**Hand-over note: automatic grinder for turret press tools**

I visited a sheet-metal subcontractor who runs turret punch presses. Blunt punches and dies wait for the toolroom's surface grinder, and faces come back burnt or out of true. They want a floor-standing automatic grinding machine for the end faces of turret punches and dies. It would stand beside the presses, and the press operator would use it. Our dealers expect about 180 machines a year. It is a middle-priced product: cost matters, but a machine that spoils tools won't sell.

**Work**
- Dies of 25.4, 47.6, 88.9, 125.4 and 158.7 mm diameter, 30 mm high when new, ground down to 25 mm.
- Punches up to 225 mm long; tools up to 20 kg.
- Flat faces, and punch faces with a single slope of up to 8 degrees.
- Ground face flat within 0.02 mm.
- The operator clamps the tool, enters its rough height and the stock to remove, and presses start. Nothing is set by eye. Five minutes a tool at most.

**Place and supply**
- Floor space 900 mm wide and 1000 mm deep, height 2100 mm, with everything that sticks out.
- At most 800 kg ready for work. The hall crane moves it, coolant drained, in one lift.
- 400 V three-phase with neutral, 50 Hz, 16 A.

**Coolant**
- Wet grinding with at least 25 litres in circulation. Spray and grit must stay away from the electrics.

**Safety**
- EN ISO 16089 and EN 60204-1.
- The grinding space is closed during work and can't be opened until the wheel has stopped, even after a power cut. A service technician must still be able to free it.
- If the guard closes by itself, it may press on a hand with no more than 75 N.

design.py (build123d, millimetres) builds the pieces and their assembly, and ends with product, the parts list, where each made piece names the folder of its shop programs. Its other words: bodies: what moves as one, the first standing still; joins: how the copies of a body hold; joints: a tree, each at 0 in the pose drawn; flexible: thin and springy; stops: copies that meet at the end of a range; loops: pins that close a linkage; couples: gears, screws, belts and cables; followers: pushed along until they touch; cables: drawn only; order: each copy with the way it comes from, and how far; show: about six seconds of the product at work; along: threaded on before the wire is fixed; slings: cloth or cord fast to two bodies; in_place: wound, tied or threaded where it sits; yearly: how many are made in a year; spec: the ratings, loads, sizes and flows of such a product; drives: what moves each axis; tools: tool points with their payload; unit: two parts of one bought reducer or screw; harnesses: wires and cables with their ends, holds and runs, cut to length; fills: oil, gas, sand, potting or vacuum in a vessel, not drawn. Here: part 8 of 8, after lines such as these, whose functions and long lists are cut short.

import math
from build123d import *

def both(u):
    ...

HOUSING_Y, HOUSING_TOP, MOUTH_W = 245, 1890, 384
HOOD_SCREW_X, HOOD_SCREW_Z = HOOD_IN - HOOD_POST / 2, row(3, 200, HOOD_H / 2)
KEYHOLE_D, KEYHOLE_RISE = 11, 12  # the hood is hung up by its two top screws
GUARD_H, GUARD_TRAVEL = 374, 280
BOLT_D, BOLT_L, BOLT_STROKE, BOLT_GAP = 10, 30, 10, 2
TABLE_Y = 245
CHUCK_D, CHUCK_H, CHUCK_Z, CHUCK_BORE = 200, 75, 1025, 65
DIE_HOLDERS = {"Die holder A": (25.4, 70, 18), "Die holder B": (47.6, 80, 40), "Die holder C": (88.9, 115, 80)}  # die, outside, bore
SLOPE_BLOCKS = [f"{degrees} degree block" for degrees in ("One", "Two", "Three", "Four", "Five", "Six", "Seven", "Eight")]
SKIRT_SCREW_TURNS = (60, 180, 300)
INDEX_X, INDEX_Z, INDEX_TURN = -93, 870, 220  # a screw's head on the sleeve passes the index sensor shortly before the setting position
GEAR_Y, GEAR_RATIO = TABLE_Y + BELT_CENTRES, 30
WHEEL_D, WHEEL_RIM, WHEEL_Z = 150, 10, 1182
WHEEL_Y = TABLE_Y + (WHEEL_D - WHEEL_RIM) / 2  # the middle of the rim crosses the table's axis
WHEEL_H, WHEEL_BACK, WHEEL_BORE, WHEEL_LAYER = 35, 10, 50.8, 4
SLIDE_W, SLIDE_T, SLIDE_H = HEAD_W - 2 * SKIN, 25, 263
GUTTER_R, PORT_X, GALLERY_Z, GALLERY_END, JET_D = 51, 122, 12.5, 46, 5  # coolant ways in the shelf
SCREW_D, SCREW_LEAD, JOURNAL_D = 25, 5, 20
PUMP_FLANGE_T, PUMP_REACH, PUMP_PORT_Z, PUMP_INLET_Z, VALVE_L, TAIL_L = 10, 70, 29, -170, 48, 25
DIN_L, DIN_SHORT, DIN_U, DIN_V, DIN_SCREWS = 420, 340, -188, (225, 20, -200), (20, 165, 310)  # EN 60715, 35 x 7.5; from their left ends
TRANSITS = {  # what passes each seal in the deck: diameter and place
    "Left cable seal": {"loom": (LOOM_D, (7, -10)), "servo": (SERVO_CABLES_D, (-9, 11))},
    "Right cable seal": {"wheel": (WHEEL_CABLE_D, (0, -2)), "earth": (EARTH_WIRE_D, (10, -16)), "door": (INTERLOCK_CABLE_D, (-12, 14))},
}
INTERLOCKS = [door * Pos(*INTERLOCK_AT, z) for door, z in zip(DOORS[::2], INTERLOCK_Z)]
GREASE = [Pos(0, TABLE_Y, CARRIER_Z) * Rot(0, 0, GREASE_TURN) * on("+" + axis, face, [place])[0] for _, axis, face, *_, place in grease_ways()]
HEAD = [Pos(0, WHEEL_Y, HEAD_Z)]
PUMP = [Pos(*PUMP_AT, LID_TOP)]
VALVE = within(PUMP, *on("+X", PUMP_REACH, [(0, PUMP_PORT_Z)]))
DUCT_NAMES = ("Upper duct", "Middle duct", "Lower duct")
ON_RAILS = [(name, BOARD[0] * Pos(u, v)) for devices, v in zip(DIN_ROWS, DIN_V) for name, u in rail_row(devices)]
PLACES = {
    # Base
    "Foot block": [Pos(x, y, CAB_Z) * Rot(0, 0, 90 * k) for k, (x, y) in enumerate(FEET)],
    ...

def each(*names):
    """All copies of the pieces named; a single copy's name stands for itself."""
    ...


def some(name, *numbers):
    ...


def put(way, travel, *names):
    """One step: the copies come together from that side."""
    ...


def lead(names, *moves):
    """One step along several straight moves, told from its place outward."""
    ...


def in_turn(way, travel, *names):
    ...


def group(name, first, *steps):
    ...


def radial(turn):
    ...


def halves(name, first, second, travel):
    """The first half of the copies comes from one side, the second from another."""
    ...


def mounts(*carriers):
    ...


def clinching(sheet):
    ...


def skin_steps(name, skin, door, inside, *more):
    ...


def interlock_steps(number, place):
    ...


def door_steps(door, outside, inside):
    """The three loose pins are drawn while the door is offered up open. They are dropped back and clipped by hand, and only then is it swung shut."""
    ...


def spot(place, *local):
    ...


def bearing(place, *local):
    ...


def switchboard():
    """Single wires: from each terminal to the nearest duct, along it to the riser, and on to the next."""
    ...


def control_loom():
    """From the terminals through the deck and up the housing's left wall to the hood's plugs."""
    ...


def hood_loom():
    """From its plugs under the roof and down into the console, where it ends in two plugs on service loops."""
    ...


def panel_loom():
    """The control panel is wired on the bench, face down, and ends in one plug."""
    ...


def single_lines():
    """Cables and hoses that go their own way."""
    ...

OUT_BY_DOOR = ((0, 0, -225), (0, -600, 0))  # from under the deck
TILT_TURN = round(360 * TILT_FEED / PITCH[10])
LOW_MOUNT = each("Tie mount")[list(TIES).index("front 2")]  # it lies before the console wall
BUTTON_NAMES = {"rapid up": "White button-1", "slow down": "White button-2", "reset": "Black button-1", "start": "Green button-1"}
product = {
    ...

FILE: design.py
    "couples": [
        {"follows": "feed screw", "drive": "feed", "ratio": -360 / SCREW_LEAD, "between": ["Ball screw-1", "Ball nut-1"], "unit": True},
        {"follows": "gear shaft", "drive": "table", "between": ["Gear pulley-1", "Table pulley-1"], "belt": "Belt-1"},
        {"follows": "worm", "drive": "gear shaft", "ratio": GEAR_RATIO, "between": ["Worm-1", "Worm wheel-1"], "unit": True},
    ],
    "followers": [{"joint": "tilt", "between": ["Tilt screw-1", "Rest button-1"], "toward": -1}],
    "slings": [["Bellows-1", "frame", "feed"]],
    "drives": [
        {"joint": "feed", "by": ["Servo-1", "Servo shaft-1"], "rated": 2700, "peak": 4700, "speed": 15, "brake": True},
        {"joint": "wheel", "by": ["Wheel motor-1", "Wheel motor shaft-1"], "rated": 7.3, "peak": 16, "speed": 17220, "brake": False},
        {"joint": "table", "by": ["Table motor-1", "Table motor shaft-1"], "rated": 70, "peak": 90, "speed": 137, "brake": False},
        {"joint": "guard lift", "by": ["Actuator-1", "Actuator slider-1"], "rated": 150, "peak": 150, "speed": 60, "brake": True},
        {"joint": "guard bolt", "by": ["Guard lock-1", "Guard bolt-1"], "rated": 5, "peak": 5, "speed": 100, "brake": False},
    ],
    "tools": [{"on": "Chuck-1", "at": [0, TABLE_Y, CHUCK_Z + CHUCK_H], "payload_kg": 40}, {"on": "Cup wheel-1", "at": [0, WHEEL_Y, WHEEL_Z], "payload_kg": 0}],
    "fills": [{"in": "Tank-1", "of": "water", "litres": 33}],
    "order": [
        # The welded base
        {"put": ["Side rail-1"]},
        *put("+Z", 80, *some("Foot block", 1, 4), *some("Cross rail", 1, 5)), *put("+Z", 80, "Sill rail"), *put("+Z", 80, *some("Foot block", 2, 3)),
        *in_turn("+Z", 80, "Side rail-2", "Floor", "Post", "Tank guide", "Tank stop"), *put("+Z", 750, "Partition"), *put("+Y", 40, "Plate boss", "Earth stud-1"),
        *put("-X", 40, "Earth stud-3"), *put("+X", 40, "Earth stud-5"),
        *put("+Z", 80, "Top rail"), *put("+Z", 80, *some("Cross rail", 2, 3, 4)), *group("deck", ["Deck"], put("-Z", 40, "Jack block")), *in_turn("+Z", 80, "@deck", "Top pillar", "Cabinet top"),
        *skin_steps("front skin", "Cabinet front", 1, "+Y"), *put("-Y", 100, "@front skin"),
        *skin_steps("back skin", "Cabinet back", 2, "-Y"), *put("+Y", 100, "@back skin"),
        *put("-X", 50, "Cabinet side-1"), *group("right skin", ["Cabinet side-2"], put("-X", 40, "Holder ledge")), *put("+X", 150, "@right skin"),
        *put("+Z", 100, *TRANSITS, "Hose bush"),
        *[step for k in range(1, 5) for step in group(f"foot {k}", some("Foot", k), in_turn("+Z", 110, f"Foot nut-{k}", f"Foot lock nut-{k}", f"Foot washer-{k}")) + put("-Z", 50, f"@foot {k}")],
        *lead(mounts("Partition-1"), (0, -30, 0), (0, 0, -60), (-30, 0, 0), (0, -600, 0)), *lead(mounts("Cross rail-3"), (0, 0, -10), (0, 60, 0), (0, 0, -200), (0, 300, 0)),
        *lead(mounts("Cabinet side-1")[:2], (150, 0, 0), (0, 300, 0)), *lead(mounts("Cabinet side-1")[2:], (150, 0, 0), OUT_BY_DOOR[1]), *lead(mounts("Post-2"), (0, 30, 0), (0, 0, -80), (150, 0, 0), (0, 300, 0)),
        *lead(mounts("Deck-1"), OUT_BY_DOOR[0], (30, 0, 0), OUT_BY_DOOR[1]), *lead(["Index gland"], (0, -20, 0), (30, 0, 0), *OUT_BY_DOOR), *lead(["Index gland nut"], (0, 60, 0), (30, 0, 0), (0, 0, -150), (0, 300, 0)),
        # Table cartridge and drive
        *group("seal cap", ["Seal cap"], put("+Z", 30, "Table seal")),
        *[step for name in ("Jack nut", "Jack screw") for step in lead([name], (0, -50, 0), *OUT_BY_DOOR)],
        *group("cartridge", ["Bearing carrier"], put("+Z", 20, "Riser plug"), put(bearing(GREASE[0], 0, 0, 1), 40, "Cross plug", "Grease nipple"),
               put("+Z", 40, "Table bearing outer ring", "Table bearing inner ring"), in_turn("+Z", 40, "@seal cap", "Seal cap screw"), put("+Z", 220, "Table spindle"),
               put("-Z", 180, "Spacer sleeve"), put(radial(0), 20, "Table key"), in_turn("-Z", 90, "Table pulley", "Table locknut"), put(radial(INDEX_TURN), 20, "Index screw"),
               in_turn("-Z", 40, "Index bracket", "Index bracket screw"), put("-Z", 40, "Front switch nut-5"), in_turn("-X", 60, "Proximity switch-5", "Rear switch nut-5")),
        *lead(["@cartridge"], (0, 0, -245), OUT_BY_DOOR[1]), *lead(["Carrier screw"], *OUT_BY_DOOR),
        *group("gear shaft", ["Gear shaft"], put("+X", 20, "Gear key")), *group("cradle", ["Gear cradle"], put("+Y", 20, "Cradle web"), put("-Z", 40, "Jack lug")),
        *group("gear motor", ["Gearbox", "Worm wheel", "Worm"], put("-X", 60, "Table motor", "Table motor shaft"),
               lead(some("Table motor screw", 1, 2), (16.5, 0, 0), (0, 0, 60)), lead(some("Table motor screw", 3, 4), (16.5, 0, 0), (0, 0, -60)),
               in_turn("+Z", 120, "@cradle", "Gearbox screw", "@gear shaft", "Gear pulley"), put("-Z", 20, "Lower gear clip"), put("+Z", 60, "Upper gear clip"),
               in_turn("-X", 20, "Tunnel wall", *some("Tunnel screw", 1, 2)), [{"put": ["Belt-1"], "in_place": "threaded"}]),  # looped over the small pulley's flange on the bench
        *lead(["@gear motor"], (0, 0, -140), (100, 0, 0), *OUT_BY_DOOR),  # its belt slides up over the table's pulley
        *[step for name in ("Cradle washer", "Cradle screw") for step in lead(some(name, 1, 2), (0, 0, -28), (-60, 0, 0), (0, -250, 0), *OUT_BY_DOOR) + lead(some(name, 3, 4), *OUT_BY_DOOR)],
        *lead(["Belt tunnel"], (30, 0, 0), (0, -26, 0), *OUT_BY_DOOR), *lead(some("Tunnel screw", 3, 4), (30, 0, 0), *OUT_BY_DOOR),
        # Column and feed
        *group("screw unit", ["Ball screw", "Ball nut"], put("+Z", 390, "Nut housing"), put("-Z", 30, "Ball nut screw"), halves("Buffer", "-Z", "+Z", 130),
               put("+Z", 100, "Fixed support", "Fixed bearing"), put("+Z", 60, "Screw locknut"), put("-Z", 40, "Free support", "Free bearing"), put("-Z", 20, "Circlip")),
        *group("column", ["Column foot"], put("+Z", 50, "Column face"), put("+Y", 200, "Left column side", "Right column side"), in_turn("+Y", 200, "Column rib", "Column back"), in_turn("+Z", 50, "Column cap", "Lifting arm"),
               put("-Y", 60, "Rail bar", "Datum bar", "Upper pad", "Lower pad"), in_turn("-Y", 50, "Feed rail", "Feed rail screw"), put("+Z", 500, "Feed carriage"), in_turn("-Y", 100, "@screw unit", "Support screw"),
               in_turn("+Z", 80, "Coupling", "Servo plate", "Servo plate screw"), put("+Z", 60, "Servo", "Servo shaft"), put("+Z", 170, "Servo screw"), put("+X", 40, "Coupling screw")),
        *in_turn("+Z", 100, "@column", "Column screw", "Column dowel"),
        # Worktop, pan and chuck
        *group("worktop", ["Worktop"], [{"put": ["Edge band-1"], "in_place": "wound"}]), *put("+Z", 950, "@worktop"), *put("+Z", 40, "Worktop spacer"),  # the band is glued on from the roll
        *in_turn("-Z", 25, "Worktop screw", "Hook", "Hook screw"),
        *group("pan", ["Pan"], put("+Z", 90, "Pan end", "Pan collar"), put("-Z", 30, "Pan spout")),
        *group("table plate", ["Table plate"], put("+Z", 50, "Rest button", "Tilt scale", "Cheek shim"), in_turn("+Z", 70, "Scale screw", "Tilt cheek", "Cheek screw", "Cheek dowel"), put("-Z", 50, "Table skirt"),
               *[put(radial(turn), 20, copy) for copy, turn in zip(each("Table skirt screw"), SKIRT_SCREW_TURNS)]),
        *group("chuck", ["Chuck plate"], put("+Z", 50, "Chuck", "Jaw", "Chuck pinion"), put("-Z", 40, "Chuck screw"), in_turn("+Z", 40, "Tilt screw", "Level screw", "Level nut")),
        *lead(["@pan"], (0, 0, 165), (0, -550, 0)), *in_turn("+Z", 170, "Pan washer", "Pan screw", "@table plate", "Table plate screw", "@chuck"), {"put": ["Pan sealant-1"], "in_place": "poured"},
        *[step for name in ("Trunnion", "Tilt clamp washer", "Tilt clamp screw") for step in halves(name, radial(-90), radial(90), 45)],
        *group("apron", ["Apron"], clinching("Apron-1")), *put("+Z", 30, "@apron"), *put("-Y", 25, "Apron screw"),
        *put("-Y", 70, "Bellows"), *put("+Z", 15, "Lower bellows screw"),
        # Wheel head
        *group("splash skirt", ["Splash skirt"], put("-Z", 140, "Wheel shroud")),
        *group("slide", ["Shelf"], in_turn("+Z", 40, "Slide plate", "Gusset", "Oil manifold", "Oil inlet manifold", "Manifold screw", "Hose tail"), put("+X", 20, "Gallery plug"),
               in_turn("-Z", 140, "Arbor seal", "@splash skirt", "Splash skirt screw", "Nozzle"), in_turn("+Y", 40, "Feed flag", "Flag screw", "Chain arm", "Chain arm screw"),
               put("+Z", 100, *mounts("Slide plate-1")), put("+X", 40, *mounts("Gusset-1"))),
        *lead(["@slide"], (0, -20, 0), (0, 0, 60), (0, -550, 0)), *in_turn("-Y", 45, "Carriage screw", "Nut housing screw"), *put("-Z", 15, "Upper bellows screw"),
        *lead(["Wheel motor", "Wheel motor shaft"], (0, 0, 90), (0, -300, 0)),
        *[step for name in ("Wheel motor washer", "Wheel motor screw") for pair, x in zip(((2, 3), (1, 4)), both(35)) for step in lead(some(name, *pair), (0, 0, 30.3), (x, 0, 0), (0, -300, 0))],
        *group("arbor", ["Arbor"], put("+Z", 50, "Slinger")), *put("-Z", 65, "@arbor"), *lead(["Arbor screw"], (0, -20, 0), (0, 0, -40)),
        *group("clamp plate", ["Clamp plate"], put("+Z", 30, "Drive pin")),
        *put("-Z", 25, "Cup wheel", "Wheel rim"), *in_turn("-Z", 45, "@clamp plate", "Wheel washer", "Wheel screw"),
        *group("head box", ["Head box"], clinching("Head box-1")),
        *in_turn("-Y", 280, "@head box", "Head front screw", "Head cover", "Head cover screw"), *halves("Head side screw", "-X", "+X", 20),
        *group("service plate", ["Service plate"], in_turn("-X", 40, "Lubricator", "Lubricator screw"), put("+X", 20, "Lubricator nut"),
               put("-X", 30, *some("Proximity switch", 1, 2, 3)), put("-X", 60, *some("Rear switch nut", 1, 2, 3)), put("+X", 20, *some("Front switch nut", 1, 2, 3))),
        *in_turn("-X", 40, "@service plate", "Service plate screw"),
        *in_turn("+X", 30, "Chain bracket", "Chain bracket screw"), *put("+X", 100, "Drag chain"), *put("-Y", 20, "Chain screw"),
        *put("+Z", 50, *mounts("Column cap-1")), *put("+X", 100, "Strain relief"), *halves("Relief screw", "-Y", "+Y", 50),
        # Housing, hood and guard
        *skin_steps("housing back", "Housing back", 3, "-Y", put("-Y", 60, "Door jamb"), put("+X", 40, "Earth stud-7")), *group("roof", ["Housing roof"], clinching("Housing roof-1")),
        *group("right wall", ["Right housing side"], clinching("Right housing side-1"), put("-X", 40, "Earth stud-2")),
        *group("housing", ["Left housing side"], clinching("Left housing side-1"), in_turn("+X", 60, "Housing sole-1", "@housing back", "@right wall"), put("-X", 60, "Housing sole-2"), put("+Z", 30, "@roof"),
               lead(mounts("Left housing side-1"), (200, 0, 0), (0, -600, 0)), lead(mounts("Right housing side-1"), (-30, 0, 0), (0, -100, 0), (-170, 0, 0), (0, -500, 0)),
               put("-Z", 900, *mounts("Housing roof-1", "Door jamb-1")), lead(["Earth nut-2"], (-200, 0, 0), (0, -600, 0))),
        *put("+Z", 900, "@housing"), *in_turn("+Z", 20, "Roof hatch", "Hatch screw"),
        *lead(some("Housing screw", 1, 2, 3), (0, 0, 700), (80, 0, 0), (0, 550, 0)), *lead(some("Housing screw", 4, 5, 6), (0, 0, 700), (-80, 0, 0), (0, 550, 0)),
        *put("-Y", 225, "Left liner", "Right liner"), *halves("Liner screw", "+X", "-X", 15),
        *group("guard shell", ["Guard"], put("+Y", 60, "Guard lug"), put("+X", 30, "Guard flag")),
        *group("guard", ["@guard shell"], put("+X", 30, "Guard keeper"), put("-X", 20, "Keeper screw")),
        *group("console", ["Control panel"], put("-Y", 60, "Touch panel", "Screen"), in_turn("+Y", 50, "Screen clamp", "Screen clamp screw", *mounts("Touch panel-1")),
               put("-Y", 30, "Button bezel", *BUTTON_NAMES.values()), put("-Y", 30, "Lamp bezel", "Lamp lens"), put("-Y", 30, "Selector bezel", "Selector knob"),
               put("-Y", 30, "Key switch bezel", "Switch key"), put("-Y", 30, "Emergency stop collar", "Emergency stop head"),
               put("+Y", 30, "Button contacts", "Lamp holder", "Selector contacts", "Key switch contacts", "Emergency stop contacts")),
        *group("right cheek", ["Right hood cheek"], clinching("Right hood cheek-1")),
        *group("hood", ["Hood"], clinching("Hood-1"), put("-X", 30, "Left hood cheek"), put("+Y", 250, "Console wall"), put("+X", 30, "@right cheek"),
               in_turn("+Y", 250, "Guide strip", "Hood beam", "Roof lug", "Sensor hanger", "Hood post"),
               *[lead([copy], (0, 25, 0), (0, 0, 50), (0, 300, 0)) if copy == LOW_MOUNT else put("+Y", 300, copy) for copy in mounts("Hood-1", "Hood beam-1", "Sensor hanger-1")],
               lead(mounts("Right hood cheek-1"), (-40, 0, 0), (0, 300, 0)),
               put("+X", 30, "Proximity switch-4"), put("+X", 60, "Rear switch nut-4"), put("-X", 10, "Front switch nut-4"),
               put("+Y", 200, "Guard lock", "Guard bolt"), put("+Y", 60, "Guard lock screw"), put("-Y", 15, "Guard lock nut"),
               halves("Guard rail", "+X", "-X", 15), halves("Guard rail screw", "+X", "-X", 20),
               lead(some("Guard carriage", 1, 2), (0, 0, 108), (15, 0, 0), (0, 200, 0)), lead(some("Guard carriage", 3, 4), (0, 0, 108), (-15, 0, 0), (0, 200, 0)), halves("Guard bumper", "+X", "-X", 15),
               lead(["@guard"], (0, 0, -200), (1, 0, 0), (0, 0, -320)), halves("Guard screw", "+X", "-X", 12),
               put("+Y", 250, "Actuator", "Actuator slider"), put("+X", 65, "Clevis bolt"), put("-X", 15, "Clevis nut"), put("+Y", 20, *some("Hood screw", 3, 6)),
               put("+X", 30, "Tower base", "Green lens", "Amber lens", "Red lens", "Tower cap"), put("+X", 15, "Tower screw")),
        *lead(["@hood"], (0, 0, KEYHOLE_RISE), (0, -300, 0)),
        *[step for k, z in enumerate(HOOD_SCREW_Z[:-1], 1) for step in lead(some("Hood screw", k, k + 3), (0, 30, 0), (0, 0, 350 - z), (0, 550, 0))],
        # Electrics
        *lead(["Motor gland"], (0, -20, 0), *OUT_BY_DOOR), *lead([*some("Gland nut", 2, 3), "Earth nut-1"], (0, 60, 0), (0, 0, -100), (0, 300, 0)),
        *lead(["Earth nut-3"], (-60, 0, 0), (0, -150, 0)), *lead(some("Earth nut", 5, 7), (60, 0, 0), (0, 150, 0)),
        *lead(["Interlock gland-3"], (0, -20, 0), (100, 0, 0), OUT_BY_DOOR[1]), *lead(["Gland nut-4"], (0, 60, 0), (100, 0, 0), (0, 300, 0)),
        *[step for k, place in enumerate(INTERLOCKS, 1) for step in interlock_steps(k, place)],
        *group("switchboard", ["Mounting plate"], in_turn("+Y", 20, "DIN rail", "Short DIN rail", "DIN rail screw"),
               *[put("-X", DIN_L + 10, f"{name}-{PLACES[name].index(place) + 1}") for name, place in ON_RAILS],  # they also clip on and off from the front
               in_turn("+Y", 130, *DUCT_NAMES, "Riser duct", "Duct screw", "Servo drive", "Servo drive screw")),
        *put("+Y", 300, "@switchboard"), *put("+Y", 20, "Mounting plate screw"), *put("-X", 90, "Inlet grille", "Inlet mat", "Fan"), *put("+X", 40, "Outlet grille", "Outlet mat"),
        *lead(["Main switch"], (0, -25, 0), (0, 0, -100), (0, 150, 0)), *in_turn("+Y", 45, "Main switch plate", "Main switch screw", "Main switch handle", "Gland"), *lead(["Gland nut-1"], (0, -30, 0), (0, 0, -100), (0, 100, 0)),
        *put("+Y", 15, "Duct cover", "Riser cover"), *in_turn("-Y", 70, "@console", "Panel screw", "Spare key"), {"put": ["Key ring-1"], "in_place": "opened"},
        # Coolant and doors
        *group("pump lid", ["Tank lid"], put("+Z", 190, "Pump"), in_turn("+Z", 25, *each("Pump screw")), put("-Z", 15, "Pump nut", "Suction strainer"), put("+X", 25, "Valve", "Valve lever")),
        *group("tank", ["Tank"], in_turn("+Z", 220, "Tank front", "Tank end", "Baffle"), put("+Y", 40, "Tank grip-2"),
               in_turn("-Y", 40, "Tank grip-1", "Drain boss", "Drain seal", "Level gauge"), put("-Y", 40, "Drain cock", "Drain cock handle"),
               lead(["Gauge nut"], (0, 30, 0), (0, 0, 220)), in_turn("+Z", 200, "@pump lid", "Basket", "Filter mat")),
        *lead([*DIE_HOLDERS, *SLOPE_BLOCKS], (0, 0, 30), (-80, 0, 0), (0, -500, 0)),
        *group("drain", ["Drain stay"], put("-Z", 60, "Drain pipe"), put("+Z", 120, "Belt guard")), *lead(["@drain"], *OUT_BY_DOOR), *lead(["Stay screw"], *OUT_BY_DOOR),
        *group("drain hose", ["Drain hose"], put("+Z", 40, "Hose clip")), *lead(["@drain hose"], *OUT_BY_DOOR),
        *put("-Y", 520, "@tank"),
        *lead(["Corner pad-1"], (0, 0, 20), (20, 0, 0), (0, 60, 0)), *lead(["Corner pad-2"], (0, 0, -20), (20, 0, 0), (0, 60, 0)),
        *[{"put": [copy], "in_place": "threaded"} for copy in each("Door strip", "Door gasket", "Hinge seal")],  # stuck on from the roll
        *door_steps(1, "-Y", "+Y"), *door_steps(2, "+Y", "-Y"), *door_steps(3, "+Y", "-Y"),
    ],
    "show": [
        {"move": {"feed": 120, "tilt screw": TILT_TURN, **{f"jaw {k}": 20 for k in (1, 2, 3)}}, "seconds": 1},
        {"move": {"tilt screw": 0, **{f"jaw {k}": 0 for k in (1, 2, 3)}}, "seconds": 0.7},
        {"move": {"table": 150, "wheel": -1440, "feed": -30}, "seconds": 1.4, "steady": True},
        {"move": {"guard lift": -GUARD_TRAVEL}, "seconds": 0.7},
        {"move": {"guard bolt": BOLT_STROKE}, "seconds": 0.1},
        {"move": {"table": 360, "wheel": -3600, "feed": -40}, "seconds": 0.4, "steady": True},
        {"move": {"guard bolt": 0}, "seconds": 0.1},
        {"move": {"feed": 0, "guard lift": 0, "tank lock": 90}, "seconds": 1.1},
        {"move": {"tank door": 90}, "seconds": 0.9},
    ],
    # Supplies. 400 V three-phase with neutral, 16 A, comes by a 5 x 2.5 cable through the gland and the main switch to the main breaker.
    #   400 V, by the line contactor and then each by its own breaker and contactor: wheel motor 4.6 A (4 x 1.5 through the drag chain),
    #   table motor 1.1 A (4 x 1), coolant pump 0.4 A (4 x 1). The brake module, fed behind the line contactor and the wheel's breaker, stops the wheel in
    #   about a second whenever its contactor drops. The transducer reads the wheel's active power, 0.3 kW a volt, and its rise tells the controller of the first touch.
    #   230 V, by the two branch breakers: servo drive 5 A (power, brake and encoder cables to the servo); fan 0.1 A and the 24 V supply.
    #   24 V 5 A: controller, module and the servo's brake. Behind the 2 A fuse: safety relays, brake module and, by the looms, touch panel, buttons, lamp, five
    #   proximity switches and the guard lock. Behind the 4 A fuse: contactor coils, guard actuator 1.5 A and lubricator 1.2 A, which run in turn. The controller lights the tower.
    #   The key switch feeds the first safety relay. That reads the reset button and two channels, each through the emergency stop and the switches of the
    #   tank and service doors (4 x 0.75 to each), and feeds the guard's actuator and the two inputs of the guard lock (8 x 0.25, with a sealed plug pair of its own).
    #   The lock passes both on to the timed relay only while its bolt stands in the keeper. That relay starts only if all four contactors and both of the servo's
    #   torque channels have dropped. Nothing bridges it: at manual, too, the head moves only under the locked guard.
    #   On a stop its instant contacts drop the motors' contactors and call the servo's quick stop, which halts the head and sets its brake under torque.
    #   After 2 s its delayed contacts take off both torque channels and the line contactor, and with that the brake module's mains.
    #   The bolt is drawn, and the guard raised, only through the brake module's standstill contact; without power the guard stays locked.
    #   The guard closes by its own weight, about 47 N, and at any height can be lifted off a hand; the controller raises it again if it hasn't shut in 6 s.
    #   The controller drops the table's contactor at the index sensor's signal, so that the table runs out with its scale and screws to the front.
    #   Earth: frame, housing, the three doors, each motor, the fan, the servo drive and the 24 V supply with its 0 V. The hood carries only 24 V devices.
    "cables": [],
    "harnesses": [switchboard(), control_loom(), hood_loom(), panel_loom(), *single_lines()],
    "spec": {
        "size": [785, 880, HOUSING_TOP],
        "grams": 633000,
        "volts": 400,
        "watts": 3600,
        "mates": [["Chuck plate-1", "back plate 200"], ["Shelf-1", "IEC 90 B5 bell"], ["Arbor-1", "keyed hub 24"], ["Arbor-1", "wheel arbor 50.8"], ["Servo plate-1", "servo 80 input"],
                  ["Rail bar-1", "rail bed 25"], ["Slide plate-1", "square block 25 table"], ["Nut housing-1", "nut housing 25"], ["Upper pad-1", "BK 20 base"], ["Lower pad-1", "BF 20 base"],
                  ["Gear cradle-1", "worm box 040 drive"], ["Control panel-1", "22 hole"]],
        "flows": [{"of": "water", "bar": 0.5, "in": spot(PUMP[0], 0, 0, -160), "out": spot(VALVE[0], 0, 0, VALVE_L + TAIL_L - 3), "open": {"valve": 0}, "shut": {"valve": 90}, "bore": 5},
                  {"of": "water", "bar": 0.5, "in": spot(HEAD[0], PORT_X, 0, SLIDE_T + TAIL_L - 3), "out": spot(HEAD[0], GUTTER_R, 0, 2), "bore": 4}],
        "loads": [{"on": "Chuck-1", "newtons": 700, "way": [0, 0, -1]}, {"on": "Cup wheel-1", "newtons": 300, "way": [0, 0, 1], "at": [0, TABLE_Y, WHEEL_Z + WHEEL_LAYER]}],
    },
}
